A public purchasing agency is tendering for driverless pallet trucks for its hospital and postal stores, which are short of night staff. The job repeats all shift: fetch a pallet from the floor, carry it along a corridor that people also use, and set it down. The truck finds its way without floor markings and charges itself between jobs. It runs forks first only for the last few metres. A storekeeper on foot must be able to take over, and to charge a flat truck without opening it.

It works indoors on smooth concrete at 5 to 40 °C. Laden, it rides in 2,000 kg goods lifts. Pallets are 1,200 mm long and 1,000 wide, and open underneath. They are entered from the short side, through openings 100 mm high that run from 75 to 310 mm each side of the middle.

The maker builds handling equipment. It has machining, sheet-metal, welding, paint and assembly shops, and regular suppliers of forgings, castings, extrusions, plastics, rubber, gears, springs, heat treatment and electronics.

| Need | Target or limit |
|---|---|
| Volume | 200 a year |
| Payload | 1,500 kg, centred 600 mm from the forks' heel |
| Height of carried goods | up to 1,650 mm above the floor |
| Gap under a carried pallet | at least 90 mm |
| Time to raise a full load | 5 s at most |
| Speed, laden, level | at least 1.1 m/s |
| Ramp, laden | 3% |
| Length, width, height in automatic travel | 1,900, 900, 2,100 mm at most |
| Turning radius | 1,700 mm at most |
| Truck's mass | 450 kg at most |
| Laden travel between charges | at least 1.5 h |
| Greasing | none between yearly services |
| Safety | ISO 3691-4 |
| Selling price | about €16,000 |

## Design

## Carrying 1,500 kg with a 450 kg truck

The mass limit settles the layout. If the forks hung free behind an axle at their heel, the load would tip the truck with 1,500 kg × 600 mm. Forks about 1,150 mm long leave 750 mm of the permitted length for the body. Even with all the ballast at the nose, that needs 1,500 × 600 / 750 = 1,200 kg. So the load must stand between wheels: a drive wheel under the body, and rollers near the fork tips that reach the floor through the open pallet.

The forks are 1,150 mm long, 170 wide and 550 over both, so they run from 105 to 275 mm off the middle. Lowered, they are 88 mm high, which leaves 12 mm in the opening. Raised by 120 mm they reach 208, and the pallet hangs 108 mm over the floor.

## Rollers that fold into a fork

Each 74 mm roller sits on an arm that swings down as the fork rises. The arm's pivot ends 150 mm high and the roller's axle 37 mm, so an arm shorter than 113 mm could not reach. I take 135 mm, which swings through 60°.

With the forks down, the rollers carry 14.7 kN × 944 / 1,285 = 10.8 kN of payload, or 5.4 kN a side. The push rod works on a lever of about 33 mm, so it carries 5.4 × 135 / 33 = 22 kN.

A small cylinder in each fork could push the arm directly. At 100 bar it would need a 53 mm bore, and the fork is only 54 mm deep inside. So a steel rod pushes instead, worked by a bell crank at the heel. Links tie the crank to the frame, so the carriage's own rise turns it and the forks stay level. The rod is 28.6 mm bar, 889 mm between pins. As a plain bar it buckles at 86 kN; with its threaded and necked ends I count on 63.

The pins run in PTFE-lined bushes that need no grease. The hardest-worked bush sees 22 kN / (16 × 19 mm) = 72 MPa, against a rating of 140.

## One cylinder that guides nothing

Load and fork frame weigh about 16 kN and rise as far as the piston does. A 50.8 mm bore gives 203 N per bar, so lifting takes 79 bar, and an estimated 95 with friction. The relief valve is set at 100 bar, or 20.3 kN. At 35 mm/s the stroke takes 3.4 s and asks 4.3 l/min, or 0.67 kW at 95 bar, from a 1.2 kW pack.

The cylinder stands on one spherical bearing and pushes through another, each rated at 37 kN. Two hardened 31.75 mm columns guide the carriage in self-aligning bushes. Bushes and upper column holders float on their screws until the columns have set them, so nobody has to bore their seats in a large welded frame.

## One wheel that drives, steers and brakes

Two driven wheels steered by their speed difference would have to scrub the fork rollers sideways in every turn, and there is no height for swivelling rollers in the forks. A single steered wheel avoids that. Turned square, it pivots the truck about the roller axle.

The wheel's unit steers but has no springs, and the two casters are sprung, at 39 N/mm × 12 mm = 470 N each. The other way round, a spring would limit the grip. As built, the wheel carries about 2 kN of truck, and 3.9 kN of payload with the forks down or 3.4 with them up.

**Traction.** Rolling drag, taken as 2% of 18.4 kN, and a 3% ramp ask 920 N. The motor's 5 N m through 28:1 leaves 125 N m after losses, which is 1,090 N at the 230 mm wheel. At 3,000 rev/min that is 1.29 m/s. The axle is 35 mm across and sees about 5.9 kN × 39 mm = 230 N m at its inner bearing, or 55 MPa.

**Steering.** Turning the 70 mm tyre on the spot takes roughly 0.8 × 5.9 kN × 17.5 mm = 83 N m. A 1.27 N m servo through 215:1 gives about 230, at 84°/s. A sealed slewing ring carries the unit.

**Brake.** The motor's spring-applied brake holds 8 × 28 / 0.115 = 1,950 N, or 10.6% of the laden weight. Down a 3% ramp from full speed the truck stops in about 1.2 m, with the motor's inertia counted and rolling drag left out, plus reaction time.

## People in the corridor

The navigation lidar looks out at about 1,845 mm, over the tallest goods, so it stands on a mast. Two safety scanners in the front corners cover the nose and flanks, and a safety edge wraps the front. They act through a safety controller on both drives and the brake, without the computer.

A third scanner looking astern would allow faster travel forks first. Those runs are short and the price is tight, so for now the controller holds them to 0.3 m/s instead, with photocells in the fork tips. That leaves people beside the beams undetected, so safety sensors must still be added.

For work by hand there is a tiller with throttle, horn and lift buttons, and a belly button that stops the truck if it presses on its driver. Swung aside, the tiller would meet the mast. A sloping cam under it leans it 15° away.

A released tiller has to rise to brake the truck. Arm and head weigh an estimated 2.5 kg, 230 mm from the pivot, which asks 5.6 N m with the tiller down. A 300 N gas spring on its 23.8 mm lever would give 7.1 and leave little for friction and cables, so I take 400 N, which gives 9.5. Pulling the tiller down then takes about 20 N at the grips. The head is still to be weighed and the return tested. The spring also loads the cam, so a trial must show that the tiller stays where it is left when swung aside.

## What 200 a year pays for

Frame, forks and carriage are laser-cut, folded and welded steel: S355 for the forks and linkage, S235 for most of the body. The hood is vacuum-formed ABS, 3.7 mm thick, over one raised tool. An injection mould of that size would not pay back. In return the hood needs 3° of draft, generous radii and a trimmed edge.

The two gear housings are sand-cast iron with 1.5° of draft, since milling their deep chambers from solid would waste most of the block. The tiller's small shells do earn moulds, because they hold buttons, sensor and screws in one piece. Motors, drives, gearbox, bevel gears, power pack, battery and sensors are bought.

## Leads, hose and building order

Ribs divide the body: drive unit in the middle, battery on the right and power pack on the left, seen from ahead of the nose. The motor's leads arch over the slewing ring, and the forks' leads hang in a loop under the cylinder's ledge. The hose meets only the cylinder's slight rocking.

The frame is welded, coated and fitted out. The drive unit goes in on its four posts, and the steering motor after it. Cylinder, carriage, columns and links follow, then electrics, deck, mast, tiller and hood. Columns come out upward through the top plate with mast and tiller left on. Taking off the hood opens the battery and the power pack, with the drives behind the pack.

The truck charges through two copper strips in the nose, dead unless it is docked. A capped socket in the side charges a flat truck with the hood on.

## Check against the brief

- **Payload, 1,500 kg:** not yet met; the push rods need thicker pins, and the fork pivots a stress calculation and then a fatigue test. A lifting test must show that 100 bar is enough, as the 95 needed are an estimate.
- **Pallet openings:** met, with 12 mm over the forks and 30 mm or more beside them.
- **Gap under the pallet:** 108 mm before the forks bend; to be tested.
- **Goods to 1,650 mm:** met; the lidar sees over them at 1,845.
- **Lifting time:** 3.4 s calculated; to be tested.
- **Speed:** 1.29 m/s calculated; to be tested.
- **Ramp:** 920 N needed, 1,090 available; to be tested, as the drag is assumed.
- **Size:** met, 1,705 × 812 × 1,870 mm over bumper, eye bolts and lidar, of 1,900 × 900 × 2,100 allowed.
- **Turning radius:** met, 1,515 mm of 1,700 with the forks down, at the bumper's corner.
- **Mass:** taken as 375 kg, from the nearest truck of its kind; to be weighed. Laden, that makes 1,875 kg in a 2,000 kg goods lift, which hangs on the same weighing.
- **Time between charges:** 80% of 1.92 kWh at about 0.7 kW (370 N × 1.29 m/s, plus losses and electronics) gives 2.2 h; to be tested.
- **Greasing:** the lift needs none, and the tiller's cam is greased yearly; to be tested.
- **5 to 40 °C:** not shown; the heat of drives and motors under the hood has to be measured in a room at 40 °C.
- **ISO 3691-4:** not yet met, for want of safety sensors astern; the rest is to be tested, the tiller's return included.
- **Price:** not costed. The formed hood, floating column bushes and bought drives serve it; sensors astern will add to it.

Weak spots, all of them still open:

- No safety scanner looks astern, and a person whom the photocells' two beams miss can be pinned against a rack. Safety sensors must watch the load's full width there; where they can see past a pallet has to be worked out.
- With the forks down, their pivots clear the floor by only about 10 mm. The crest of a 3% ramp takes about 4 of these. The buyer must say how high the lifts' sills stand; over higher ones the truck must raise its forks.
- At relief pressure, with the load 100 mm off centre, one rod may carry 49 kN. That puts 161 MPa on a bush rated at 140. A 20 mm pin in a bush of the same length would bring it to 129, and clevis and short arm must be enlarged to take it.
- With plain round bosses, the welds round the fork pivots are estimated at 180 MPa. So the bosses have wings, 182 mm from tip to tip, which spread the pin's bending moment along the fork's flange. The stress that remains in weld and flange has still to be worked out and brought down to what such welds bear over the truck's life, and then a fatigue test must follow, since a crack would drop a corner of the load.

The model below still lacks the sensors astern and the thicker rod pins. I won't release the truck until it has both and the fork pivots have passed their fatigue test.

design.py (build123d, millimetres) builds the pieces and their assembly, and ends with product, the parts list, where each made piece names the folder of its shop programs. Its other words: bodies: what moves as one, the first standing still; joins: how the copies of a body hold; joints: a tree, each at 0 in the pose drawn; stops: copies that meet at the end of a range; loops: pins that close a linkage; couples: gears, screws, belts and cables; followers: pushed along until they touch; rolls: how it runs on the floor; springs: their two ends; cables: drawn only; order: each copy with the way it comes from, and how far; show: about six seconds of the product at work; along: threaded on before the wire is fixed; carries: the load of its use; yearly: how many are made in a year; spec: the ratings, loads, sizes and flows of such a product; drives: what moves each axis; tools: tool points with their payload; unit: two parts of one bought reducer or screw; tolerances: datums, sizes and fits that matter, by piece. Part 1 of 6:

FILE: design.py
"""Autonomous low-lift pallet truck, 1,500 kg. The nose points to -y; the origin lies on the floor under the steering axis; the forks are raised."""

import functools
import math

from build123d import *


def polar(r, angle, centre=(0, 0)):
    return (centre[0] + r * math.cos(math.radians(angle)), centre[1] + r * math.sin(math.radians(angle)))


def ring(r, count, first=0, centre=(0, 0)):
    return [polar(r, first + 360 * k / count, centre) for k in range(count)]


def four(a, b, centre=(0, 0)):
    return [(centre[0] + i * a, centre[1] + j * b) for j in (-1, 1) for i in (-1, 1)]


def shifted(points, by):
    return [(x + by[0], y + by[1]) for x, y in points]


def pair(a, b):
    return [(-a, b), (a, b)]


def mirrored(half):
    """A whole outline from its right half."""
    return [*half, *((-c[0], *c[1:]) for c in reversed(half))]


SIDES = (-1, 1)
T2, T3, T5, T6, T8, T10, T13, T16, T19 = 2.28, 3.04, 4.76, 6.35, 7.94, 9.53, 12.7, 15.88, 19.05  # stock plate
BEND_R = {T2: 2.5, T3: 3.5, T5: 6, T6: 8, T8: 10, T10: 12}  # inside radii on the brake
CLEAR = {3: 3.4, 4: 4.5, 5: 5.5, 6: 6.6, 8: 9, 10: 11, 12: 13.5}  # ISO 273 clearance holes
PITCH = {3: 0.5, 4: 0.7, 5: 0.8, 6: 1, 8: 1.25, 10: 1.5, 12: 1.75, 14: 1.5, 16: 2}
SINK = 2.24  # ISO 10642 head, in diameters
LEAD, LEAD_ANGLE = 0.5, 30  # lead-in chamfer; the angle of those that are milled
SHIM = 0.5  # a pack of 0.1 shims, chosen at assembly
SHELL, DRAFT, TUBE_WALL = 3, 1, 3  # wall and draft of mouldings; wall of hollow sections
SEAM = 0.1  # fit-up gap beside a welded plate
PRESS, PLAY = 0.04, 0.05  # on the diameter
B6005, B6204 = (25, 47, 12), (20, 47, 14)  # bore, outside, width
B32004, B32007 = (20, 42, 15, 12), (35, 62, 18, 14)  # taper rollers: bore, outside, width, the cup's width
SEAT_6005, SEAT_6204, SEAT_32004, SEAT_32007 = (sizes[1] - 0.02 for sizes in (B6005, B6204, B32004, B32007))  # N7

# Drive frame
HALF, NOSE, BACK, CORNER_R = 340, -175, 235, 110
SKIRT_Z, SKIRT_TOP, SKIRT_END, WALL_TOP, FRAME_TOP = 45, 235, 8, 755, 796
SIDE_IN, WALL_IN, FLOOR_Z, TOP_Z, DECK_TOP = HALF - T8, BACK - T8, SKIRT_TOP - T13, FRAME_TOP - T13, FRAME_TOP + T2
CORNER = (HALF - CORNER_R, NOSE + CORNER_R)
WELL_R, RIB_X, RIB_Y, APRON_Z = 153, 170, 110, 100  # drive well and ribs
TOP_HALF, TOP_Y, TONGUE_R, DECK_R, DECK_HEM, ACCESS_D = 255, 104, 54, 36, 742, 24
DECK_SCREWS = [*pair(180, 125), *pair(205, 215)]
STOP_BUTTONS, KEY_SWITCH, ANTENNA = pair(285, 145), (222, 140), (-120, 205)
RESET_BUTTON, SOUNDER = (-KEY_SWITCH[0], KEY_SWITCH[1]), (-200, 165)  # the horn hangs under the floor, in the open air
EYE_BOLT, EYE_D, EYE_SHANK, EYE_SPACER = (200, 680), 16, 27, 4
RIB_WAYS, RIB_WAY_D, WALL_WAY_D, FLOOR_WAY_D, MAST_WAY_D = [(186, 317), (165, 590), (170, 746)], 50, 24, 40, 16  # hose and harness holes
FORK_WAY, FLOOR_WAYS, BUMPER_LEAD, SOCKET = (105, 257), pair(190, -70), (-110, 69), (9, 4)  # harness holes; socket across and high
CLIP_WALL, LEAD_CLIP, LOOM_CLIP, LOOM_CLIP_AT = 1.4, (4.2, 10), (20, 18), (116, 570)  # P-clips: bore, and reach from the screw
SWITCH_GAP = 2  # half the range of the inductive switches

# Hood
HOOD_WALL, HOOD_Z, HOOD_NOSE, HOOD_TOP, HOOD_HALF = 3.7, 236, -172, 802, 345.6
HOOD_FACE_R, HOOD_FACE_LEAN, HOOD_CROWN_R, HOOD_CROWN_Y, HOOD_CORNER_R, HOOD_EDGE_R = 2200, 1.5, 800, 100, 120, 42
HOOD_REAR, HOOD_LEAN, HOOD_DRAFT = 30, 7, 3
PANEL_HALF, PANEL_Z, PANEL_TOP, PANEL_DEPTH, PANEL_R, PANEL_BEVEL = 196, 286, 660, 7, 35, 16
SCOOP_R, SCOOP_Z, SCOOP_LEAN, SCOOP_EDGE_R = 150, 640, 22, 20
NOTCH_R, HOOD_SPACER = TONGUE_R + 3, 5.5
HOOD_SCREWS = [(HOOD_REAR - 11 + (z - HOOD_Z) * math.tan(math.radians(HOOD_LEAN)), z) for z in (300, 700)]

# Bumper, lamps, scanners and charging plate
BUMPER_Z, BUMPER_HIGH, BUMPER_DEEP, BUMPER_END = 69, 36, 36, 135
BUMPER_FRONT, BUMPER_SIDE = pair(170, BUMPER_Z), [(-30, BUMPER_Z), (110, BUMPER_Z)]
LAMP_Z, LAMP_HIGH, LAMP_DEEP, LAMP_LONG, LAMP_ARC = 197, 30, 13, 158, 30
LAMP_SCREWS = [(0, LAMP_Z + way * 9) for way in SIDES]
WINDOW_Z, WINDOW_HIGH, WINDOW_X, WINDOW_END = 151, 24, 150, 110  # scanner slits: the fields meet just ahead of the bumper, and reach 74 degrees aft of abeam, along the flanks
SCANNER_R, SCANNER_HOLES = 66, pair(20, 0)
CHARGER, CHARGER_Z = (150, 140, 12), 162
CHARGER_SCREWS, STRIP, STRIP_Z, STRIP_SUNK, STRIP_HOLES = pair(60, 0), (120, 32), 46, 3, pair(42, 0)
TERMINAL_D, TERMINAL_SPACER, TERMINAL_WAY = 10, 12, 20  # brass sleeves take the screws' load and the current through the block
DOCK_EYE, DOCK_SUNK, DOCK_HOLES = (88, 34), 3, pair(36, 0)
TAIL_AT, TAIL_D, TAIL_R = (62, 62), 6, 38  # the earthing tail hangs under the nose, and leads static off to the floor

# Casters. They are sprung and only steady the truck: the drive wheel is fast to the frame and takes the payload's front share, 5.3 to 5.9 kN in all
CASTER, CASTER_HIGH, CASTER_D, CASTER_TRAIL, CASTER_HOLES, SEAT_WIDE = (255, 25), 166, 75, 28, four(40, 30), 130
CASTER_AXLE, CASTER_PIVOT, CASTER_HEAD = (CASTER_TRAIL, CASTER_D / 2), (-34, 55), CASTER_HIGH - 18
CASTER_SWING, CASTER_STOP_R, CASTER_STOP_ANGLE = (-7.5, 11), 36, 25  # degrees of the arm, for 8 of droop and 12 of bump
SPRING, SPRING_FREE, SPRING_RATE = (5, 36, 60), 72, 39  # wire, outside, fitted length; N/mm, so 470 N on each caster
SPRING_Z = CASTER_HEAD - SPRING[2]

# Forks and lift
LIFT, FORK_TOP, FORK_X, FORK_WIDE, FORK_DEEP, FORK_LONG, HEEL = 120, 208, 190, 170, 60, 1150, 325
FORK_BEND_R, NOSE_LONG, NOSE_LEG, NOSE_HALF, NOSE_DEEP = 12, 140, 35, 36, 48
CARRIAGE_HALF, CARRIAGE_Y, CARRIAGE_TOP = 298, 240, 755
HEEL_IN, CHEEK_IN, FORK_ROOT = HEEL - T10, CARRIAGE_HALF - T10, HEEL + T19
HEEL_PLATE_HALF, HEEL_PLATE_TOP, ROD_WAY = 284, 330, (76, FORK_DEEP - T6 - 1)
GUARD_GAP, GUARD_R, GUARD_Z = 4, 25, CARRIAGE_TOP - LIFT - 20  # the guard laps the carriage's top edge over the whole stroke
GUARD_HALF, GUARD_Y = CARRIAGE_HALF + GUARD_GAP, HEEL + GUARD_GAP
CONDUIT, CONDUIT_Y, CONDUIT_Z, HEEL_CLIPS = (12.7, 910, 9.7), 410, 183, [*pair(110, 272), (80, 243)]  # outside, long, bore
COLUMN_X, COLUMN_Y, COLUMN_D, COLUMN_SUNK, COLUMN_PLAY, COLUMN_WAY = 225, 274, 31.75, 10, 0.2, 36
COLUMN_GROOVE, COLUMN_SCREW_Z = (27, 8), TOP_Z - T13 / 2  # across and wide: the set screw stands in it, so that the bushes cannot drag the column out of the ledge
FLANGE, FLANGE_HOLES, FLANGE_WAY = (52, 12), pair(38, 0), 13  # the columns' bushes and holders float on their screws, and are set by the columns after welding
BUSH_TURNS, KEY_WAY = (30, -30), 16  # the lower and upper bushes are turned against each other, so that a long key reaches all eight screws through the top plate
HOLDER, HOLDER_HOLES, HOLDER_WAY = (132, 66), pair(52, 0), KEY_WAY + 3
COLUMNS = pair(COLUMN_X, COLUMN_Y)
LOWER_SCREWS, UPPER_SCREWS = (ring(FLANGE_HOLES[1][0], 2, angle) for angle in BUSH_TURNS)  # about the right column; the left is its mirror
LOWER_WAYS, UPPER_WAYS, COLUMN_SCREWS = (mirrored(shifted(points, COLUMNS[1])) for points in (LOWER_SCREWS, UPPER_SCREWS, HOLDER_HOLES))
LEDGE_Z, LOWER_SHELF_Z, UPPER_SHELF_Z = 278, 425, 715
LEDGE_TOP = LEDGE_Z + T19
ROLLER_D, ROLLER_WIDE, ARM_LONG, ARM_SHORT, ARM_OPEN, ARM_IN = 74, 93, 135, 35, 105, 48.1
PIVOT = (1150, 150)
ARM_ANGLE = -math.degrees(math.asin((PIVOT[1] - ROLLER_D / 2) / ARM_LONG))
ROLLER, ROD_END = polar(ARM_LONG, ARM_ANGLE, PIVOT), polar(ARM_SHORT, ARM_ANGLE + ARM_OPEN, PIVOT)
ARM_TIE, PIVOT_D, PIN_D, PIN_GRIP, BOSS_D, BOSS_IN = (62, 6), 20, 16, 39.2, 31, FORK_WIDE / 2 - T6 - T19
BOSS_WING, BOSS_TIP_R, FORK_LOBE = 85, 6, 150  # the pivot bosses, and the flanges' lobes that carry them, run so far to each side of the pivot
CRANK, CRANK_D, CRANK_BORE, CRANK_EYE_R, SHAFT_D, CRANK_BUSH, CRANK_FLANGE = (COLUMN_Y, 220), 47.625, 28.575, 34, 25, (30, 30), 2.5  # the bush's seat and length
LONG_ARM, LONG_ANGLE, SHORT_ARM, SHORT_ANGLE, LINK_LONG, LINK_ANGLE, LINK_X = 155, 198, 46, 283, 110, 68, 276
CRANK_TIP, ROD_START = polar(LONG_ARM, LONG_ANGLE, CRANK), polar(SHORT_ARM, SHORT_ANGLE, CRANK)
CRANK_X, CRANK_LONG = (FORK_X + LINK_X) / 2, LINK_X - FORK_X + T19  # each side has its own bell crank, with a bush under each arm
CRANK_LUG_X, CRANK_TAB, CRANK_TAB_Z = CRANK_X - CRANK_LONG / 2 - CRANK_FLANGE - 0.4 - T19 / 2, 56, 242
LINK_TOP = polar(LINK_LONG, LINK_ANGLE, CRANK_TIP)
ROD_SPAN, ROD_ANGLE = math.dist(ROD_START, ROD_END), math.degrees(math.atan2(ROD_END[1] - ROD_START[1], ROD_END[0] - ROD_START[0]))
ROD_D, ROD_BAR, ROD_THREAD, ROD_TIP, CLEVIS_WIDE, CLEVIS_SLOT, CLEVIS_END = 28.575, 28.575, 50, 54, 38.1, 53, 80
CLEVIS_WAIST, WAIST_R = polar(SHORT_ARM, 58), 31  # about the crank tube, with the forks down: room for the 6 mm fillet beside the short arm
ROD_NECK = (25.4, 50)  # across and long: room for the weld to the eye, close under the fork
LUG_Z, TRAY_Z, KEEPER_SCREW = 250, 334, (LINK_TOP[0] - 34, LINK_TOP[1])
ANCHOR_D, ANCHOR_STEP = PIN_D + 4, 14  # side wall and link lug are drilled and reamed to one size, in one pass from outside; the pin steps down inside the wall
PIVOT_CROSS, ROD_GRIP = (BOSS_IN + FORK_WIDE / 2 - T6) / 2, 2 * (ARM_IN + T10) + 0.3
LIFT_SWITCHES = [(75, LOWER_SHELF_Z + T19 - 3), (75, LOWER_SHELF_Z - LIFT + 3)]  # each sees the shelf 3 before the end of the stroke
FLAP_Z, FLAP_TILT, FLAP_SWITCH_Z, HINGE_HOLES, FLAP_HOLES = 290, 8, 178, pair(20, 16), pair(20, -17)

# Lift cylinder. It rocks on a spherical bearing at each end, so that only the columns guide the forks
PISTON_ROD_D, BARREL_D, BARREL_BORE, BASE_WIDE, BASE_HIGH, BARREL_TOP, PORT_Z = 35, 63.5, 50.8, 69.85, 36, 555, 16
GLAND_THREAD, GLAND_NECK, GLAND_D, GLAND_IN, GLAND_HEAD = 55, 57, 65, 27, 28
ROD_GUIDE = (PISTON_ROD_D + 5, 10, 10)  # groove diameter, height of its middle in the gland, width
THRUST, THRUST_R, THRUST_CENTRE, THRUST_SEAT = (12, 35, 13), 18.5, -8, 35.05  # GE 12 AW: bore, outside, height; its sphere
THRUST_SUNK, THRUST_WAY, SHOULDERS = (9, 4), 14, (25, 30)  # in the ledge and in the shelf; the screws' shoulders leave room for a wave washer
WAVE_GAP, BASE_DOWEL = SHOULDERS[0] + THRUST_SUNK[0] - T19 - THRUST[2], (27, 0)  # the dowel is loose in the ledge, and keeps the port to the front
WORKING_BAR, RELIEF_BAR, PROOF_BAR, NEWTONS_A_BAR = 95, 100, 130, math.pi * BARREL_BORE**2 / 40  # 1,500 kg takes 80 bar, and 95 with friction
BASE_Z, RAM_TOP = LEDGE_TOP - THRUST_SUNK[0] + THRUST[2], UPPER_SHELF_Z + THRUST_SUNK[1] - THRUST[2]
BARREL_LEAD, BARREL_LEAD_ANGLE, SEAL_WIDE = 5, 15, 7  # the cone that closes the seal's lip into the bore
BARREL_Z = BASE_Z + BASE_HIGH
PISTON_TOP, PISTON_LONG, WEAR_STRIP, PISTON_SEAL = BARREL_TOP - GLAND_IN, 40, (BARREL_BORE - 5, 12, 10), (BARREL_BORE - 8, 27, SEAL_WIDE + 0.5)  # groove diameter, below the top, width

# Drive unit
WHEEL_D, WHEEL_WIDE, HUB_D, HUB_FACES, HUB_TAPER = 230, 70, 180, (-30, 17), 1 / 10
HUB_PLATE, HUB_DRAW = (44, 10), 2  # the hub's end plate, across and thick; the axle ends so far short of it, and the hub so far short of the taper's large end
AXLE_Z = WHEEL_D / 2
SPUR_M, MOTOR_TEETH, SPUR_TEETH, BEVEL_RATIO = 1.5, 20, 80, 7
STEER_M, STEER_TEETH, PINION_TEETH, PLANET_RATIO, BACKLASH = 2, 123, 20, 35, 0.1
BEVEL_X, STEER_Y = SPUR_M * (MOTOR_TEETH + SPUR_TEETH) / 2, STEER_M * (STEER_TEETH + PINION_TEETH) / 2
CASE_BOSS, CASE_BACK, CASE_FLOOR, CASE_FACE, CASE_R, CASE_TOP, REGISTER_D, REGISTER_DEEP = 18, 38, 46, 108, 85, 238, 140, 8
INNER_BEARING_X, OUTER_BEARING_X, LOW_BEARING_Z, HIGH_BEARING_Z, CASE_DRAFT = 30, 98, 189, 227, 1.5
CASE_BOSS_R, CASE_LAND, SHAFT_SEAL, REGISTER_LEAD, PINION_WAY, PINION_WAY_DEEP, CASE_PLUGS = 44, 50, (B32007[0], 55, 7), 2, 44, 62, [(0, -54), (0, 54)]
AXLE_COLLAR = INNER_BEARING_X + B32007[2] + 5
CROWN_FACES = (AXLE_COLLAR + SHIM, OUTER_BEARING_X - SHIM)  # the shims beside the crown wheel set the backlash, and their sum the axle's preload
CARTRIDGE_D, CARTRIDGE_FLANGE = 52, (65, 4)  # shims moved from over its flange to under it set the pinion's depth; the spur case clamps the pack
CARTRIDGE_Z, CARTRIDGE_TOP = LOW_BEARING_Z + B32004[2] - B32004[3], CASE_TOP + SHIM + CARTRIDGE_FLANGE[1]
PINION_SHOULDER = HIGH_BEARING_Z + B32004[2]
COVER_HOLES, NECK_HOLES, COVER_THICK = ring(77.5, 6), four(22, 35, (BEVEL_X, 0)), 8
SPUR_CASE_HIGH, SPUR_FLOOR, SPUR_CASE_R, SPUR_LOBE_R, GEAR_Z, GEAR_WIDE = 40, 16, 100, 72, 258, 16
MOTOR_SHAFT, GEAR_SHAFT, WHEEL_RECESS, PINION_RECESS, MOTOR_PINION_LONG, STEER_PINION_LONG = 14, 16, 7, 5.5, 32, 39  # the recesses hide the lock nut and the end screws
NUT_Z, NUT_RECESS_D, NUT_THREAD = GEAR_Z + GEAR_WIDE - WHEEL_RECESS, 36, (9.5, 3)  # the bevel pinion's thread, above and below the nut's seat
LOBE_HOLES = [polar(75, a, (BEVEL_X, 0)) for a in (-58, 58)]
LID_HOLES = [*LOBE_HOLES, *(polar(87, a) for a in (-150, -82, 82, 150))]
SPUR_OUTLINE = [((0, 0), SPUR_CASE_R), ((BEVEL_X, 0), SPUR_LOBE_R), *((hole, 10) for hole in LOBE_HOLES)]
AXLE_KEYS, AXLE_KEY = [(-25, 33), (55.5, B32007[0])], (10, 5, 40)  # key seats: start and the axle's mean diameter there; wide, deep, long
LID_Z = CASE_TOP + SPUR_CASE_HIGH
LID_TOP = LID_Z + T16
MOTOR_D, MOTOR_HIGH, MOTOR_SPIGOT, MOTOR_HOLES, BRAKE_HIGH, BRAKE_HOLES, ENCODER_HOLES = 130, 170, 70, ring(42.5, 4, 45), 42, ring(42, 3), ring(24, 2, 90)  # IEC 71 B14 flange
MOTOR_PLUG, MOTOR_PINION_Z, STEER_PINION_Z = (-57, 0), GEAR_Z - 1, LID_TOP + 1
RING_GEAR_WIDE, SLEW, SLEW_STEP, SLEW_INNER_HOLES, SLEW_OUTER_HOLES, RING_DOWELS = 19, (150, 250, 28), 2, ring(88, 6), ring(113, 6), [polar(88, -105), polar(88, 105)]
SLEW_Z = LID_TOP + RING_GEAR_WIDE
PLATE_Z = SLEW_Z + SLEW[2] + SLEW_STEP
PLATE_TOP = PLATE_Z + T16
PLANET_HIGH, PLANET_SPIGOT, PLANET_HOLES, SERVO_HIGH, SERVO_HOLES, ZERO_SWITCH = 95, 60, four(35, 35), 110, four(24.75, 24.75), (137, 0)
SLEW_DOWELS = ring(113, 2, 30)  # their hole and slot are cut in one set-up with the gearbox's seat, and fix the steering gears' centre distance
DOWEL_FIT, DOWEL_SLOT = 8.03, (10, 8 + PLAY)  # a plate slips over one dowel with a round hole, and over the other with a slot: long, wide
POSTS, POST_D = [*pair(125, -118), *pair(130, 128)], 31.75

# Electrics and hydraulics
BATTERY, BATTERY_AT, BATTERY_Z = (132, 238, 388), (250, 100), TRAY_Z + T6
BATTERY_FEET, BATTERY_EAR, BATTERY_SOCKET, BATTERY_PLUG = pair(45, -132), (0, 403), (-10, 330), (56, 26, 40)
PACK_AT, PACK_Z, PACK_WALL, PACK_HOLES = (-254, 28), 388, 88, four(64, 17)
PACK_FEET, PACK_PORT = pair(52, 14), (20, 0)
CONTROL_PLATE, CONTROL_AT, CONTROL_SCREWS = (324, 172), (0, 688), [*pair(100, -77), *pair(100, 77)]
POWER_PLATE, POWER_AT, POWER_SCREWS = (132, 400), (-250, 545), [*pair(52, -32), *pair(52, 190)]
COMPUTER_AT, COMPUTER_HOLES = (-88, -5), four(66, 40)
BOARD, BOARD_AT, BOARD_HOLES, BOARD_LIFT = (100, 80, 1.6), (46, -12), four(45, 35), 8
BOARD_INPUTS, BOARD_OUTPUTS, BOARD_SUPPLY, BOARD_CAN = [(11 * k - 38.5, 27) for k in range(8)], [(11 * k - 34, -27) for k in range(5)], (28, -27), [(42, -13), (42, 4)]
CONTACTOR_AT, CONTACTOR_HOLES, FUSE_AT, FUSE_HOLES = (132, -42), [(0, -32), (0, 32)], (132, 42), [(0, -34), (0, 34)]
TRACTION_AT, TRACTION_HOLES, STEERING_AT, STEERING_HOLES = (0, -118), four(54, 66), (0, 26), four(54, 38)
RAIL_AT, RAIL_HOLES, DRIVE_POSTS, PRECHARGE_AT, PRECHARGE_HOLES = (0, 128), pair(49, 0), [*pair(40, 36), *pair(40, -10), (0, -10)], (58, 62), pair(28, 0)
CONTACTOR_POSTS, FUSE_POSTS, COMPUTER_ROW = [(0, -14), (0, 14)], [(0, -18), (0, 18)], [(x, 24) for x in range(-30, 31, 20)]
CONTROL_DEVICES = [*shifted(COMPUTER_HOLES, COMPUTER_AT), *shifted(CONTACTOR_HOLES, CONTACTOR_AT), *shifted(FUSE_HOLES, FUSE_AT), *shifted(PRECHARGE_HOLES, PRECHARGE_AT)]
POWER_DEVICES = [*shifted(TRACTION_HOLES, TRACTION_AT), *shifted(STEERING_HOLES, STEERING_AT)]
CHARGE_CONTACTOR_AT, CHARGE_POSTS, CHARGE_FUSE_AT, SERVICE_SOCKET, SERVICE_D = (195, -130), four(11, 14), (270, -66), (80, 291), 30

# Mast
MAST_Y, MAST_WIDE, MAST_TOP, FOOT_WIDE, FOOT_HOLES, MAST_WAY = 173, 50.8, 1728, 120, four(45, 45), 36
MAST_Z, MAST_FRONT = DECK_TOP + T10, MAST_Y - MAST_WIDE / 2
HEAD_BOX, HEAD_Y = (88.9, 63.5, 130), 120
HEAD_TOP = MAST_TOP + HEAD_BOX[1]
LIDAR_Y, LIDAR_BASE, LIDAR_HIGH, LIDAR_HOLES, LEVEL_HOLES = 178, 36, 72, four(28, 28), four(30, 48)
SCREEN, SCREEN_Y, SCREEN_Z, DISPLAY, DISPLAY_UP, VESA = (271, 213, 40), 75, 1492, (218, 136), 15, four(37.5, 37.5)  # VESA 75
ARC_LAMP, ARC_LAMP_AT, ARC_LAMP_TILT = (76, 52, 72), (60, 1772), 30
CAMERA, CAMERA_AT, CAMERA_TILT = (54, 34, 44), (104, 1698), 25

# Tiller
TILLER_Z, TILLER_DOWN, TILLER_TURN, TILLER_ARM, TILLER_TAIL, TILLER_TOP = 885, 85, 90, (63.5, 38.1), 30, 1165
HOUSING_D, HOUSING_BORE, HOUSING_Z, HOUSING_FLANGE, HOUSING_CIRCLE, DRAG_RING_Z = 62, 42, 745, 10, 42, 777
HOUSING_HOLES, STOP_SCREWS = ([polar(HOUSING_CIRCLE, 90 + way * (45 + more)) for way in SIDES] for more in (0, TILLER_TURN))
HOUSING_TOP = DECK_TOP + HOUSING_FLANGE
YOKE_Z, YOKE_IN, YOKE_HOLES, SPINDLE_Z, SENSOR_Z, SENSOR_HOLES, SENSOR_FOOT = 829, 34.5, four(24, 19), 700, 724, pair(30, 0), pair(20, 92)
GAS_SLOT_R, GAS_SLOT_TOP, GAS_FOOT_GRIP, GAS_HEAD_GRIP = 14, 124, 11.5, TILLER_ARM[0] + 0.5
YOKE_OUT = YOKE_IN + T5
STOP_PIN = polar((TILLER_ARM[1] + PIN_D - PLAY) / 2 / math.cos(math.radians(TILLER_DOWN / 2)), TILLER_DOWN / 2)
TILLER_SWITCH, YOKE_WAY, YOKE_WAY_D = polar(42, 137), (0, -41), 10  # a switch in each cheek sees the arm from 20 to 74 degrees; outside these the truck brakes
CAM_R, CAM_WIDE, CAM_LOW, CAM_HIGH, CAM_SLOPE, CAM_PIN_D, CAM_GUIDE, CAM_LEAN = 29.5, 10, 1.5, 8, 10, 10, (19.05, 15), 15  # swung aside, the tiller is leant away from the mast
CAM_Z, CAM_RISE, CAM_PIN_HEAD = HOUSING_TOP + CAM_LOW, math.tan(math.radians(CAM_SLOPE)), (26, 5)
GAS_FOOT, GAS_HEAD, SHROUD_SCREWS, STANDOFF = (-20, -20), (4, 215), pair(22, -38), 25  # from the pivot
SHROUD, SHROUD_EDGE_R = [(804, 141, 125, 34), (934, 124, 110, 30)], 18  # z, wide, deep, corner
GRIP_Z, GRIP_D, THROTTLE_Z, WING_HALF = 1117, 28, 186, 10
SPINE_HALF, SPINE_HIGH, SPINE_DEEP, SPINE_CREST, SPINE_R = (38, 39.5), 205, 35, 125, 1100
BELLY, BELLY_AT = [(4.5, 76, 70, 12), (20, 73, 66, 13), (31, 65, 55, 15), (37, 50, 38, 14)], (0, -2)
BELLY_HINGE, BELLY_SWING, BELLY_SEAT, BELLY_NECK, BELLY_HOLES = (-26, 8), 5, 24, (12, 8), pair(18, BELLY_AT[1])  # hinged low in front, the cap yields to a push from ahead or along the arm
PADDLE, PADDLE_AT = [(0, 22, 22, 7), (20, 16, 19, 6), (56, 11, 16, 5)], (-32, 0)
GRIP_LOOP = [(61, 186), (110, 183), (160, 171), (185, 140), (170, 92), (132, 54), (80, 35), (30, 30)]
WING = [(30, 132), (150, 74), (128, 52), (80, 36), (30, 32)]
GRIP_SCREWS, THROTTLE_HOLES, GRIP_BUTTONS = four(15, 11, (0, 26)), pair(13, 158), pair(70, 80)
SHELL_SCREWS, SHELL_SEAT = [*pair(24, 66), *pair(24, 136), *pair(104, 72), *pair(*GRIP_LOOP[2])], 2.5
GAS_LONG, TILLER_GRIP = math.dist(GAS_FOOT, GAS_HEAD), 2 * YOKE_OUT + 0.3
HORN, BUTTON_SEAT, HORN_WALL, GRIP_SEAT = (0, 105), 36, 5, 22.5


def top(z):
    return Plane.XY.offset(z)


def front(y):
    return Plane.XZ.offset(-y)


def side(x):
    return Plane.YZ.offset(x)


def on(plane, points=((0, 0),), under=False):
    """Places on a plane, their z along its normal, or against it."""
    return [plane.location * Pos(*point) * Rot(180 * under, 0, 0) for point in points]


def flanks(x, points):
    """Places on the two faces at -x and x, their z outward."""
    return [*on(side(-x), points, True), *on(side(x), points)]


def raised(places, by):
    return [place * Pos(0, 0, by) for place in places]


def within(outer, places):
    return [a * b for a in outer for b in places]


def outline(plane, corners):
    """A sketch of a polygon; a corner's third number is its radius."""
    with BuildSketch(plane) as sketch:
        Polygon(*(c[:2] for c in corners), align=None)
        for x, y, r in (c for c in corners if len(c) == 3):
            fillet(sketch.vertices().sort_by_distance((x, y, 0))[0], r)
    return sketch.sketch


def pad(plane, wide, high, r=0, points=((0, 0),)):
    """A sketch of rectangles with round corners."""
    with BuildSketch(plane) as sketch, Locations(*points):
        RectangleRounded(wide, high, r) if r else Rectangle(wide, high)
    return sketch.sketch


def discs(plane, d, points=((0, 0),)):
    with BuildSketch(plane) as sketch, Locations(*points):
        Circle(d / 2)
    return sketch.sketch


def lever(plane, *eyes):
    """A sketch of circles (x, y, r), listed anticlockwise, and the tangents round them."""
    ways = [math.degrees(math.atan2(b[1] - a[1], b[0] - a[0]) - math.acos((a[2] - b[2]) / math.dist(a[:2], b[:2]))) for a, b in zip(eyes, eyes[1:] + eyes[:1])]
    with BuildSketch(plane) as sketch:
        with BuildLine():
            for k, (a, b) in enumerate(zip(eyes, eyes[1:] + eyes[:1])):
                CenterArc(a[:2], a[2], ways[k - 1], (ways[k] - ways[k - 1]) % 360)
                Line(polar(a[2], ways[k], a), polar(b[2], ways[k], b))
        make_face()
    return sketch.sketch


def folded(plane, corners, t, r=None):
    """A sketch of a bent sheet's section: one face runs through the corners, and the metal lies to its left."""
    r, points = r or BEND_R[t], [Vector(*c) for c in corners]
    ways = [(b - a).normalized() for a, b in zip(points, points[1:])]
    near, far = [], []
    for point, a, b in zip(points, ways[:1] + ways, ways + ways[-1:]):
        other, turn = point + Vector(-a.Y - b.Y, a.X + b.X) * (t / (1 + a.dot(b))), a.cross(b).Z
        radii = ((), ()) if abs(turn) < 1e-9 else ((r + t,), (r,)) if turn > 0 else ((r,), (r + t,))
        near.append((point.X, point.Y, *radii[0]))
        far.append((other.X, other.Y, *radii[1]))
    return outline(plane, near + far[::-1])


def turn(*profile, mode=Mode.ADD):
    """Revolves a profile of (r, z) about z."""
    revolve(outline(Plane.XZ, profile), Axis.Z, mode=mode)


def cut(sketch, depth=1000, both=True):
    extrude(sketch, amount=depth, both=both, mode=Mode.SUBTRACT)


def trim(sketch):
    extrude(sketch, amount=2000, both=True, mode=Mode.INTERSECT)


def holes(places, d, depth):
    with Locations(*places):
        Cylinder(d / 2, depth, align=(Align.CENTER, Align.CENTER, Align.MAX), mode=Mode.SUBTRACT)


def pierce(t, d, points=((0, 0),)):
    """Holes through a plate that lies from z = 0 to t."""
    holes(on(top(t), points), d, t)


def drilled(places, d, depth):
    """Blind holes that end in the drill's point."""
    holes(places, d, depth)
    with Locations(*raised(places, -depth)):
        Cone(0, d / 2, 0.3 * d, align=(Align.CENTER, Align.CENTER, Align.MAX), mode=Mode.SUBTRACT)


def bored(places, d, depth, lead=1):
    """Seats with a milled lead-in."""
    holes(places, d, depth)
    with Locations(*places):
        Cone(d / 2, d / 2 + lead * math.tan(math.radians(LEAD_ANGLE)), lead, align=(Align.CENTER, Align.CENTER, Align.MAX), mode=Mode.SUBTRACT)


def tapped(places, d, depth):
    """Blind threads, drilled three pitches deeper."""
    drilled(places, d - PITCH[d], depth + 3 * PITCH[d])
    holes(places, d, depth)


def sunk(places, d, depth):
    """Clearance holes for countersunk screws."""
    holes(places, CLEAR[d], depth)
    with Locations(*places):
        Cone(d / 2, SINK * d / 2, (SINK - 1) * d / 2, align=(Align.CENTER, Align.CENTER, Align.MAX), mode=Mode.SUBTRACT)


def sockets(unit):
    with Locations(*PORTS[unit]):
        Cylinder(SOCKET[0] / 2, SOCKET[1], align=(Align.CENTER, Align.CENTER, Align.MIN))


def keyway(bore, wide, deep):
    """DIN 6885 keyway through a hub, toward +x."""
    cut(pad(top(0), bore / 2 + deep, wide, points=[((bore / 2 + deep) / 2, 0)]))


def key_seat(d, wide, deep, start, long):
    """DIN 6885 seat in a shaft, toward +x."""
    with BuildSketch(side(d / 2)) as sketch, Locations((0, start + long / 2)):
        SlotOverall(long, wide, rotation=90)
    cut(sketch.sketch, deep)


def heading(start, end):
    return math.degrees(math.atan2(end[1] - start[1], end[0] - start[0]))


def dowel_slot(plane, first, second):
    """A sketch of the slot for the second of two dowels; it points at the first."""
    with BuildSketch(plane) as sketch, Locations(second):
        SlotOverall(*DOWEL_SLOT, rotation=heading(first, second))
    return sketch.sketch


def teeth(plane, module, count):
    """A sketch of a 20 degree involute gear, one tooth on +x."""
    pitch = module * count / 2
    base, root, tip = pitch * math.cos(math.radians(20)), pitch - 1.25 * module, pitch + module
    involute = lambda r: math.sqrt(max(r * r / base**2 - 1, 0)) - math.acos(min(base / r, 1))
    half = lambda r: math.degrees((math.pi * module - 2 * BACKLASH) / (4 * pitch) + involute(pitch) - involute(r))
    foot = max(base, root)
    radii, edges = (foot, (foot + tip) / 2 - module / 4, tip), []
    for k in range(count):
        at, step = 360 * k / count, 360 / count
        for way in SIDES:
            edges.append(Edge.make_three_point_arc(*(polar(r, at + way * half(r)) for r in radii)))
            if foot > root:
                edges.append(Edge.make_line(polar(root, at + way * half(foot)), polar(foot, at + way * half(foot))))
        edges.append(Edge.make_three_point_arc(*(polar(tip, at + way * half(tip)) for way in (-1, 0, 1))))
        edges.append(Edge.make_three_point_arc(polar(root, at + half(foot)), polar(root, at + step / 2), polar(root, at + step - half(foot))))
    with BuildSketch(plane) as sketch:
        add(Face(Wire(edges)))
    return sketch.sketch


def band(inner, outer, z, high, r=0):
    """A section that stands out from a wall, with round outer corners."""
    round_off = (r,) if r else ()
    return [(inner, z - high / 2), (outer, z - high / 2, *round_off), (outer, z + high / 2, *round_off), (inner, z + high / 2)]


def arc_band(corners, half_angle, at=Location()):
    """Revolves a section of (r, z) through half_angle to each side of +x."""
    band = Solid.revolve(outline(Plane.XZ.rotated((0, 0, -half_angle)), corners).face(), 2 * half_angle, Axis.Z)
    add(at * band)


def moulding(outside, room):
    """A moulded or cast piece, from its outside and the room in it."""
    with BuildPart() as part:
        add(outside)
        add(room, mode=Mode.SUBTRACT)
    return part.part


def sleeve_section(bore, outside, start, end, lead=LEAD):
    """A tube's (r, z) profile with a lead-in at each edge."""
    a, b = bore / 2, outside / 2
    return [(a + lead, start), (b - lead, start), (b, start + lead), (b, end - lead), (b - lead, end), (a + lead, end), (a, end - lead), (a, start + lead)]


# The middle of each front corner, +x outward
CORNERS = [Pos(way * CORNER[0], CORNER[1]) * Rot(0, 0, -90 + 45 * way) for way in SIDES]
LAMP_HOLES = on(side(CORNER_R), LAMP_SCREWS)
LAMP_LEADS = [corner * Rot(0, 0, -way * (LAMP_ARC - 4)) * side(CORNER_R).location * Pos(0, LAMP_Z) for corner, way in zip(CORNERS, SIDES)]
SCANNERS = [corner * Pos(SCANNER_R, 0, FLOOR_Z) * Rot(0, 0, 90) for corner in CORNERS]
AT_CHARGE_CONTACTOR, AT_CHARGE_FUSE = (Pos(*at, SKIRT_TOP) * Rot(0, 0, -90) for at in (CHARGE_CONTACTOR_AT, CHARGE_FUSE_AT))
CHARGE_HOLES = [*within([AT_CHARGE_CONTACTOR], on(top(0), CONTACTOR_HOLES)), *within([AT_CHARGE_FUSE], on(top(0), FUSE_HOLES))]
BUMPER_HOLES = [*on(front(NOSE), BUMPER_FRONT, True), *(place * Rot(180, 0, 0) for place in flanks(HALF, BUMPER_SIDE))]
TERMINALS = [(x, y + way * STRIP_Z) for way in SIDES for x, y in STRIP_HOLES]
GUARD_HOLES = [*on(front(GUARD_Y), [*pair(200, TOP_Z + T13 / 2), (0, TOP_Z + T13 / 2)], True), *flanks(GUARD_HALF, [(COLUMN_Y, TOP_Z + T13 / 2)])]
PORTS = {  # the sockets of the bought units
    "computer": [*on(front(-48), COMPUTER_ROW), *on(front(48), [*COMPUTER_ROW, (-50, 24)], True)],
    "traction": on(top(44), [*((x, -42) for x in range(-40, 41, 20)), (-20, -26)]),
    "steering": on(top(40), [*((x, -25) for x in range(-30, 31, 15)), (-30, -5), (-15, -5)]),
    "converter": on(top(73), [*pair(12, 35), *pair(18, -35), (-6, -20)]),
    "safety": on(top(93), [*((x, y) for y in range(40, -41, -16) for x in (-3, 11, 25)), *((x, y) for y in range(32, -17, -16) for x in (-27, -16))]),
    "precharge": on(top(20), [(x, 0) for x in (-14, 0, 14)]),
    "horn": on(top(36), [(20, 20)]),
    "contactor": on(side(-21), [(0, 40)], True),
    "fuse": on(side(-15), [(0, 16)], True),
    "battery": on(top(BATTERY[2]), [(-10, 70)]),
    "service": on(top(-32), [*pair(8, 0), (0, 9)], True),
    "pack": [*on(top(138), pair(12, -66)), *on(front(-84), [(0, 110)]), *on(front(-98), [(-22, 0)])],
    "scanner": on(front(30), [(0, -40)], True),
    "brake": on(top(BRAKE_HIGH), [(36, -18)]),
    "encoder": on(top(22), [(0, 0)]),
    "servo": on(top(SERVO_HIGH), [(0, -12), (0, 12)]),
    "angle": [Rot(0, 0, angle) * side(24).location * Pos(0, -13) for angle in (90, -90)],
}
RING_SCREW = on(front(-15), [(0, -21)])
BEVEL_END = on(top(NUT_Z + NUT_THREAD[0]))
# The tapped ends of the two spur pinions' shafts, each half a millimetre short of its washer
MOTOR_END, PLANET_END = (on(top(z + PINION_RECESS + 0.5), under=True) for z in (MOTOR_PINION_Z - LID_TOP, STEER_PINION_Z - PLATE_TOP))
HOOD_PLANE = Plane((0, HOOD_REAR, HOOD_Z), x_dir=(1, 0, 0), z_dir=(0, *polar(1, 180 - HOOD_LEAN)))


# Hood and deck


def hood_face(z):
    """The y of the hood's leaning front at a height."""
    y, low = polar(HOOD_FACE_R, -HOOD_FACE_LEAN, (HOOD_NOSE, HOOD_Z))
    return y - math.sqrt(HOOD_FACE_R**2 - (z - low) ** 2)


@functools.cache
def hood_body(inset):
    """The hood's skin, or what lies so far inside it, running on past its trimmed edges."""
    taper, rear, low = math.tan(math.radians(HOOD_DRAFT)), 140, HOOD_Z - 55
    ledge = math.tan(math.radians(PANEL_BEVEL / 2)) * inset
    foot, head = Vector(0, hood_face(PANEL_Z) + PANEL_DEPTH, PANEL_Z), Vector(0, hood_face(PANEL_TOP), PANEL_TOP)
    panel = Plane(foot, x_dir=(1, 0, 0), z_dir=Vector(1, 0, 0).cross(head - foot)).offset(-inset)
    scoop = Plane((0, hood_face(SCOOP_Z), SCOOP_Z), x_dir=(1, 0, 0), z_dir=(0, *polar(1, 90 - SCOOP_LEAN)))
    with BuildPart() as part:
        with BuildSketch(side(0)):
            with Locations(polar(HOOD_FACE_R, -HOOD_FACE_LEAN, (HOOD_NOSE, HOOD_Z))):
                Circle(HOOD_FACE_R - inset)
            with Locations((HOOD_CROWN_Y, HOOD_TOP - HOOD_CROWN_R)):
                Circle(HOOD_CROWN_R - inset, mode=Mode.INTERSECT)
            with Locations((rear, low)):
                Rectangle(400, 700, align=(Align.MAX, Align.MIN), mode=Mode.INTERSECT)
        extrude(amount=400, both=True)
        plan = Plane(HOOD_PLANE.origin, x_dir=(1, 0, 0), z_dir=HOOD_PLANE.y_dir)
        trim(outline(plan, mirrored([(HOOD_HALF - inset + y * taper, y) for y in (-300, 200)])))
        fillet([e for e in part.edges() if e.center().Y < 0 and e.length > 400 and abs(e.center().X) > 300], HOOD_CORNER_R - inset)
        fillet([e for e in part.edges() if e.center().Z > 700 and e.center().Y < rear - 1], HOOD_EDGE_R - inset)
        grow = [ledge, ledge + 24 / math.tan(math.radians(PANEL_BEVEL))]
        loft([pad(panel.offset(out), 2 * (PANEL_HALF + g), 600 + 2 * g, PANEL_R + g, [(0, 300)]) for out, g in zip((0, 24), grow)], ruled=True, mode=Mode.SUBTRACT)
        cut(discs(scoop, 2 * (SCOOP_R + inset), [(0, -SCOOP_R)]), 250)
        fillet(part.edges(Select.NEW), SCOOP_EDGE_R - inset)
    return part.part


def make_hood():
    with BuildPart() as part:
        add(hood_body(0))
        add(hood_body(HOOD_WALL), mode=Mode.SUBTRACT)
        split(bisect_by=HOOD_PLANE, keep=Keep.TOP)
        split(bisect_by=top(HOOD_Z), keep=Keep.TOP)
        cut(lever(top(HOOD_TOP), (0, 0, NOTCH_R), (0, 200, NOTCH_R)), 36)
        holes(flanks(HALF + 10, HOOD_SCREWS), 9.5, 14)
    return part.part


def make_deck():
    edge = HALF + T2
    with BuildPart() as part:
        extrude(folded(front(0), [(edge, DECK_HEM), (edge, DECK_TOP), (-edge, DECK_TOP), (-edge, DECK_HEM)], T2, DECK_R - T2), amount=400, both=True)
        rim = [(TONGUE_R, -TONGUE_R, TONGUE_R - 1), (TONGUE_R, TOP_Y - 3), (edge + 1, TOP_Y - 3), (edge + 1, BACK)]
        trim(outline(top(0), mirrored(rim)))
        face = top(DECK_TOP)
        holes(on(face, [*STOP_BUTTONS, KEY_SWITCH, RESET_BUTTON]), 22.3, T2)  # IEC 60947 panel holes
        holes(on(face), HOUSING_D + 1, T2)
        holes(on(face, [(0, MAST_Y)]), MAST_WAY, T2)
        holes(on(face, [ANTENNA]), 12.5, T2)
        holes(on(face, [*DECK_SCREWS, *HOUSING_HOLES]), CLEAR[6], T2)
        holes(on(face, [*shifted(FOOT_HOLES, (0, MAST_Y)), *STOP_SCREWS]), CLEAR[8], T2)
    return part.part


# Drive frame


def make_back_wall():
    reach = SKIRT_END + (WALL_TOP - SKIRT_TOP) * math.tan(math.radians(HOOD_LEAN))
    with BuildPart() as part:
        extrude(folded(top(SKIRT_Z), [(HALF, SKIRT_END), (HALF, BACK), (-HALF, BACK), (-HALF, SKIRT_END)], T8), amount=WALL_TOP - SKIRT_Z)
        extrude(outline(front(BACK), mirrored([(HALF - 28, WALL_TOP), (HALF - 44, TOP_Z)])), amount=T8)
        cut(outline(side(0), [(SKIRT_END, SKIRT_TOP), (reach, WALL_TOP), (SKIRT_END, WALL_TOP)]))
        cut(pad(front(BACK), 28, 2 * (LUG_Z - 5 - SKIRT_Z), 5, pair(LINK_X, SKIRT_Z)), T8)  # ways for the crank
        cut(pad(front(BACK), 2 * LINK_X, 2 * (APRON_Z - SKIRT_Z), points=[(0, SKIRT_Z)]), T8)
        cut(pad(side(0), 2 * WINDOW_END, WINDOW_HIGH, 6, [(0, WINDOW_Z)]))
        face = front(WALL_IN)
        holes(on(face, pair(*FORK_WAY)), WALL_WAY_D, T8)
        holes(on(face, [(0, BASE_Z + PORT_Z)]), 32, T8)
        holes(on(face, LIFT_SWITCHES), 12, T8)  # M12 x 1
        holes(on(face, [*shifted(CONTROL_SCREWS, CONTROL_AT), *shifted(POWER_SCREWS, POWER_AT), *shifted([BATTERY_EAR], (BATTERY_AT[0], BATTERY_Z))]), 6, T8)
        holes(on(face, [SOUNDER]), 8, T8)
        holes(flanks(HALF, [*HOOD_SCREWS, KEEPER_SCREW]), 6, T8)
        holes(flanks(HALF, [EYE_BOLT]), EYE_D, T8)
        holes(on(side(HALF), [SERVICE_SOCKET]), SERVICE_D + 0.5, T8)
        holes(flanks(HALF, [LINK_TOP]), ANCHOR_D, T8)
        holes(flanks(HALF, BUMPER_SIDE[1:]), CLEAR[6], T8)
    return part.part


def make_skirt():
    with BuildPart() as part:
        extrude(folded(top(SKIRT_Z), [(-HALF, SKIRT_END), (-HALF, NOSE), (HALF, NOSE), (HALF, SKIRT_END)], T8, CORNER_R - T8), amount=SKIRT_TOP - SKIRT_Z)
        cut(pad(front(NOSE), HALF, WINDOW_HIGH, 6, pair(WINDOW_X + HALF / 2, WINDOW_Z)))
        holes(raised(within(CORNERS, LAMP_HOLES), 1), CLEAR[3], T8 + 2)
        holes(raised(LAMP_LEADS, 1), 8, T8 + 2)
        face = front(NOSE)
        holes(on(face, BUMPER_FRONT), CLEAR[6], T8)
        holes(on(face, shifted(CHARGER_SCREWS, (0, CHARGER_Z))), CLEAR[5], T8)
        holes(on(face, shifted([*TERMINALS, (0, 0)], (0, CHARGER_Z))), TERMINAL_WAY, T8)
        holes(on(face, [BUMPER_LEAD]), 8, T8)
        holes(on(face, [TAIL_AT]), 5, T8)
        holes(flanks(HALF, BUMPER_SIDE[:1]), CLEAR[6], T8)
    return part.part

def make_bumper():
    with BuildPart() as part:
        with BuildLine(top(BUMPER_Z)) as path:
            FilletPolyline((-HALF, BUMPER_END), (-HALF, NOSE), (HALF, NOSE), (HALF, BUMPER_END), radius=CORNER_R)
        sweep(outline(front(BUMPER_END), band(-HALF, -HALF - BUMPER_DEEP, BUMPER_Z, BUMPER_HIGH, 15)), path.wire())
        holes(BUMPER_HOLES, 6, 12)
    return part.part


def lens_body(inset):
    with BuildPart() as part:
        extrude(pad(side(CORNER_R / 2), LAMP_LONG - 2 * inset, LAMP_HIGH - 2 * inset, 10 - inset, [(0, LAMP_Z)]), amount=CORNER_R, taper=DRAFT)
        trim(discs(top(0), 2 * (CORNER_R + LAMP_DEEP - inset)))
        fillet(part.faces().sort_by(Axis.X)[-1].edges(), 6 - inset)
    return part.part


def lens_forms():
    with BuildPart() as room:
        add(lens_body(2.5))
        bosses(raised(LAMP_HOLES, -1), 6.2, LAMP_DEEP, Mode.SUBTRACT)
        extrude(discs(side(CORNER_R - 1), 2.5, LAMP_SCREWS), amount=LAMP_DEEP - 2, taper=0.55)
        extrude(discs(top(LAMP_Z), 2 * CORNER_R), amount=2 * LAMP_HIGH, both=True)
    return lens_body(0), room.part


def make_lamp_lens():
    return moulding(*lens_forms())


def make_led_strip():
    with BuildPart() as part:
        arc_band(band(CORNER_R, CORNER_R + 3, LAMP_Z, 10), LAMP_ARC)
    return part.part


def make_charging_block():
    wide, high, thick = CHARGER
    with BuildPart() as part:
        extrude(pad(top(0), wide, high, 14), amount=thick)
        cut(pad(top(thick), STRIP[0] + 0.6, STRIP[1] + 0.6, 6.3, [(0, -STRIP_Z), (0, STRIP_Z)]), STRIP_SUNK)
        cut(pad(top(thick), DOCK_EYE[0] + 0.6, DOCK_EYE[1] + 0.6, 6.3), DOCK_SUNK)
        pierce(thick, TERMINAL_D + 0.2, TERMINALS)
        pierce(thick, 5, CHARGER_SCREWS)
        pierce(thick, 3, DOCK_HOLES)
        pierce(thick, 8)
    return part.part


def make_charging_strip():
    with BuildPart() as part:
        extrude(pad(top(0), *STRIP, 6), amount=T5)
        sunk(on(top(T5), STRIP_HOLES), 5, T5)
    return part.part


def make_dock_eye():
    with BuildPart() as part:
        extrude(pad(top(0), *DOCK_EYE, 6), amount=T5)
        cut(pad(top(T5), 56, 20, 4), 0.8)
        holes(on(top(T5), [*pair(18, 0), (0, 0)]), 11, 2)  # lenses
        sunk(on(top(T5), DOCK_HOLES), 3, T5)
    return part.part


def make_earthing_tail():
    drop, r = TAIL_AT[1] - TAIL_R - TAIL_D / 2, TAIL_D / 2 + 0.5
    with BuildPart() as part:
        with BuildLine(top(r)) as path:
            Line((0, -8), (0, -drop))
            CenterArc((-TAIL_R, -drop), TAIL_R, 0, -90)
        sweep(discs(front(-8), TAIL_D, [(0, r)]), path.wire())
        extrude(lever(top(0), (0, 0, 6), (0, -12, 4)), amount=2)
        pierce(2, CLEAR[5])
    return part.part


def make_eye_bolt():
    r = EYE_D / 2
    with BuildPart() as part:
        turn((0, -EYE_SHANK), (r - 1, -EYE_SHANK), (r, 1 - EYE_SHANK), (r, 0), (17.5, 0), (17.5, 5), (10, 13), (0, 13))
        with Locations(Pos(0, 0, 30.5) * Rot(0, 90, 0)):
            Torus(24.5, 7)
    return part.part


def make_stop_button():
    with BuildPart() as part:
        turn((0, -34), (11, -34), (11, 0), (15, 0), (15, 9), (11, 11), (11, 18), (21, 20), (21, 31, 5), (0, 34))
    return part.part


def make_key_switch():
    with BuildPart() as part:
        turn((0, -30), (11, -30), (11, 0), (15, 0), (14, 10), (0, 10))
        extrude(outline(front(1), mirrored([(5, 10), (12, 16, 3), (12, 30, 6)])), amount=2)
    return part.part


def make_reset_button():
    with BuildPart() as part:
        turn((0, -30), (11, -30), (11, 0), (15, 0), (14, 6), (10, 6), (10, 8, 1), (0, 8))
    return part.part


def make_antenna():
    with BuildPart() as part:
        turn((0, -18), (6, -18), (6, 0), (24, 0), (23, 14, 6), (0, 14))
    return part.part


def panel_nut(d):
    with BuildPart() as part:
        with BuildSketch():
            RegularPolygon(d / 2 + 2.5, 6, major_radius=False)
            Circle(d / 2, mode=Mode.SUBTRACT)
        extrude(amount=-5)
    return part.part


# Mast


def make_mast():
    with BuildPart() as part:
        extrude(pad(top(0), MAST_WIDE, MAST_WIDE, 2 * TUBE_WALL), amount=MAST_TOP - MAST_Z)
        cut(pad(top(0), MAST_WIDE - 2 * TUBE_WALL, MAST_WIDE - 2 * TUBE_WALL, TUBE_WALL))
        holes(on(front(-MAST_WIDE / 2), [(0, SCREEN_Z - MAST_Z), (0, CAMERA_AT[1] - MAST_Z)]), MAST_WAY_D, TUBE_WALL)
    return part.part


def make_mast_foot():
    with BuildPart() as part:
        extrude(pad(top(0), FOOT_WIDE, FOOT_WIDE, 12), amount=T10)
        pierce(T10, MAST_WAY)
        pierce(T10, 10, FOOT_HOLES)
    return part.part


def make_mast_head():
    wide, high, long = HEAD_BOX
    with BuildPart() as part:
        extrude(pad(front(0), wide, high, 2 * TUBE_WALL, [(0, high / 2)]), amount=-long)
        cut(pad(front(0), wide - 2 * TUBE_WALL, high - 2 * TUBE_WALL, TUBE_WALL, [(0, high / 2)]))
        holes(on(top(0), [(0, MAST_Y - HEAD_Y)], True), 25, TUBE_WALL)
        holes(on(top(high), [(0, LIDAR_Y - HEAD_Y)]), MAST_WAY_D, TUBE_WALL)
        holes(on(top(high), shifted(LEVEL_HOLES, (0, LIDAR_Y - HEAD_Y))), CLEAR[5], TUBE_WALL)
    return part.part


def make_lidar_nut_plate():
    with BuildPart() as part:
        extrude(pad(top(0), 76, 112, 6), amount=T6)
        pierce(T6, 32)
        pierce(T6, 5, LEVEL_HOLES)
    return part.part


def make_head_plug():
    wide, high, _ = HEAD_BOX
    with BuildPart() as part:
        extrude(pad(top(0), wide, high, 2 * TUBE_WALL), amount=5)
        chamfer(part.edges().group_by(Axis.Z)[-1], 2)
        extrude(pad(top(0), wide - 2 * TUBE_WALL, high - 2 * TUBE_WALL, TUBE_WALL), amount=-12)
        cut(pad(top(0), wide - 12, high - 12, 2), -12, False)
    return part.part


def tilt_bracket(inside, web, reach, up, way):
    """A U with its web on z = 0, and an ear on each side of what it tilts."""
    half = inside / 2 + T3
    with BuildPart() as part:
        extrude(folded(front(0), [(-half, reach + 14), (-half, 0), (half, 0), (half, reach + 14)], T3), amount=web / 2, both=True)
        trim(outline(side(0), [(-web / 2, 0), (web / 2, 0), (web / 2, 24), (up + 11, reach + 12, 9), (up - 11, reach + 12, 9), (-web / 2, 24)]))
        holes(flanks(half, [(up, reach)]), CLEAR[6], T3)
        pierce(T3, way)
    return part.part


def make_lamp_bracket():
    return tilt_bracket(ARC_LAMP[0] + 12.2, HEAD_BOX[1], HEAD_Y - ARC_LAMP_AT[0], ARC_LAMP_AT[1] - MAST_TOP - HEAD_BOX[1] / 2, MAST_WAY_D)


def make_camera_bracket():
    return tilt_bracket(CAMERA[0] + 0.2, 36, MAST_FRONT - CAMERA_AT[0], 0, MAST_WAY_D + 8)


def make_arc_lamp():
    wide, high, long = ARC_LAMP
    with BuildPart() as part:
        extrude(pad(top(0), wide, high, 12), amount=long / 2, both=True)
        chamfer(part.edges().group_by(Axis.Z)[0], 6)
        cut(pad(top(long / 2), wide - 10, high - 14, 7), 10)
        cut(pad(top(-long / 2), 3, high, points=[(x, 0) for x in (-22, -11, 11, 22)]), 14)
        extrude(discs(side(0), 22), amount=wide / 2 + 6.1, both=True)
        holes(flanks(wide / 2 + 6.1, [(0, 0)]), 6, 12)
    return part.part


def make_arc_lens():
    wide, high, long = ARC_LAMP
    with BuildPart() as part:
        extrude(pad(top(long / 2 - 10), wide - 10, high - 14, 7), amount=7)
        fillet(part.edges().group_by(Axis.Z)[-1], 5)
    return part.part


def make_camera():
    wide, high, long = CAMERA
    with BuildPart() as part:
        extrude(pad(top(0), wide + 0.2, high, 5), amount=long / 2, both=True)
        fillet(part.edges().group_by(Axis.Z)[-1], 3)
        holes(on(top(long / 2), [*pair(15, 0), (0, 0)]), 10, 2)
        holes(flanks(wide / 2 + 0.1, [(0, 0)]), 6, 12)
    return part.part


def make_level_plate():
    with BuildPart() as part:
        extrude(pad(top(0), 84, 116, 8), amount=T6)
        pierce(T6, 32)
        pierce(T6, CLEAR[5], LEVEL_HOLES)
        sunk(on(top(0), LIDAR_HOLES, True), 4, T6)
    return part.part


def make_lidar():
    with BuildPart() as part:
        extrude(pad(top(0), 78, 78, 10), amount=LIDAR_BASE)
        holes(on(top(0), LIDAR_HOLES, True), 4, 9)
    return part.part


def make_lidar_optics():
    with BuildPart() as part:
        extrude(pad(top(LIDAR_BASE), 82, 82, 12), amount=6)  # the dark lid of the base
        chamfer(part.edges().group_by(Axis.Z)[-1], 2)
        turn((0, LIDAR_BASE), (33, LIDAR_BASE), (27, 47), (34, 59), (40, 60), (40, LIDAR_HIGH, 3), (0, LIDAR_HIGH))
    return part.part


def make_screen_bracket():
    reach = MAST_FRONT - SCREEN_Y - SCREEN[2]
    with BuildPart() as part:
        extrude(folded(side(0), [(56, -reach - 30), (56, 0), (-56, 0), (-56, -reach - 30)], T3), amount=50, both=True)
        cut(pad(front(0), MAST_WIDE + 2 * SEAM, 80, points=[(0, -reach - 40)]))
        holes(on(top(0), VESA), CLEAR[4], T3)
        holes(on(top(0)), 36, T3)
    return part.part


def make_screen():
    wide, high, thick = SCREEN
    with BuildPart() as part:
        extrude(pad(top(thick), wide, high, 10), amount=-12)
        fillet(part.edges().group_by(Axis.Z)[-1], 3)
        loft([pad(top(thick - 12), wide - 12, high - 12, 8), pad(top(0), wide - 30, high - 30, 8)])
        cut(pad(top(thick), DISPLAY[0] + 26, DISPLAY[1] + 26, 6, [(0, DISPLAY_UP)]), 3)
        holes(on(top(0), VESA, True), 4, 9)
    return part.part


def make_screen_bezel():
    with BuildPart() as part:
        extrude(pad(top(SCREEN[2]), DISPLAY[0] + 26, DISPLAY[1] + 26, 6, [(0, DISPLAY_UP)]), amount=-3)
        cut(pad(top(0), *DISPLAY, points=[(0, DISPLAY_UP)]))
    return part.part


def make_screen_glass():
    with BuildPart() as part:
        extrude(pad(top(SCREEN[2] - 3), *DISPLAY, points=[(0, DISPLAY_UP)]), amount=2)
    return part.part


# Tiller


def tower(rows, inset=0, at=(0, 0), mode=Mode.ADD):
    """Lofts rounded rectangles (z, wide, deep, corner); with an inset it is the room under a wall of that thickness."""
    heights = [*(row[0] for row in rows[:-1]), rows[-1][0] - inset]
    loft([pad(top(z), wide - 2 * inset, deep - 2 * inset, r - inset, [at]) for z, (_, wide, deep, r) in zip(heights, rows)], mode=mode)


def bosses(places, d, long, mode=Mode.ADD):
    """Drafted round bosses that widen along their z."""
    with Locations(*places):
        Cone(d / 2, d / 2 + long * math.tan(math.radians(DRAFT)), long, align=(Align.CENTER, Align.CENTER, Align.MIN), mode=mode)


def shroud_body(inset):
    with BuildPart() as part:
        tower(SHROUD, inset)
        fillet(part.edges().group_by(Axis.Z)[-1], SHROUD_EDGE_R - inset)
    return part.part


def shroud_forms():
    with BuildPart() as outside:
        add(shroud_body(0))
        loft([pad(top(TILLER_Z - 22 + rise), TILLER_ARM[0] + 5 + rise / 20, 200 + rise / 20, 6, [(0, TILLER_ARM[1] / 2 + 3 - 100)]) for rise in (0, 80)], mode=Mode.SUBTRACT)
    return outside.part, shroud_body(SHELL)


def make_tiller_shroud():
    with BuildPart() as part:
        add(moulding(*shroud_forms()))
        holes(flanks(HALF, shifted(SHROUD_SCREWS, (0, TILLER_Z))), CLEAR[4], HALF)
    return part.part


def make_standoff():
    with BuildPart() as part:
        with BuildSketch():
            RegularPolygon(3.5, 6, major_radius=False)
        extrude(amount=STANDOFF)
        extrude(discs(top(0), 4), amount=-5)
        holes(on(top(STANDOFF)), 4, 10)
    return part.part
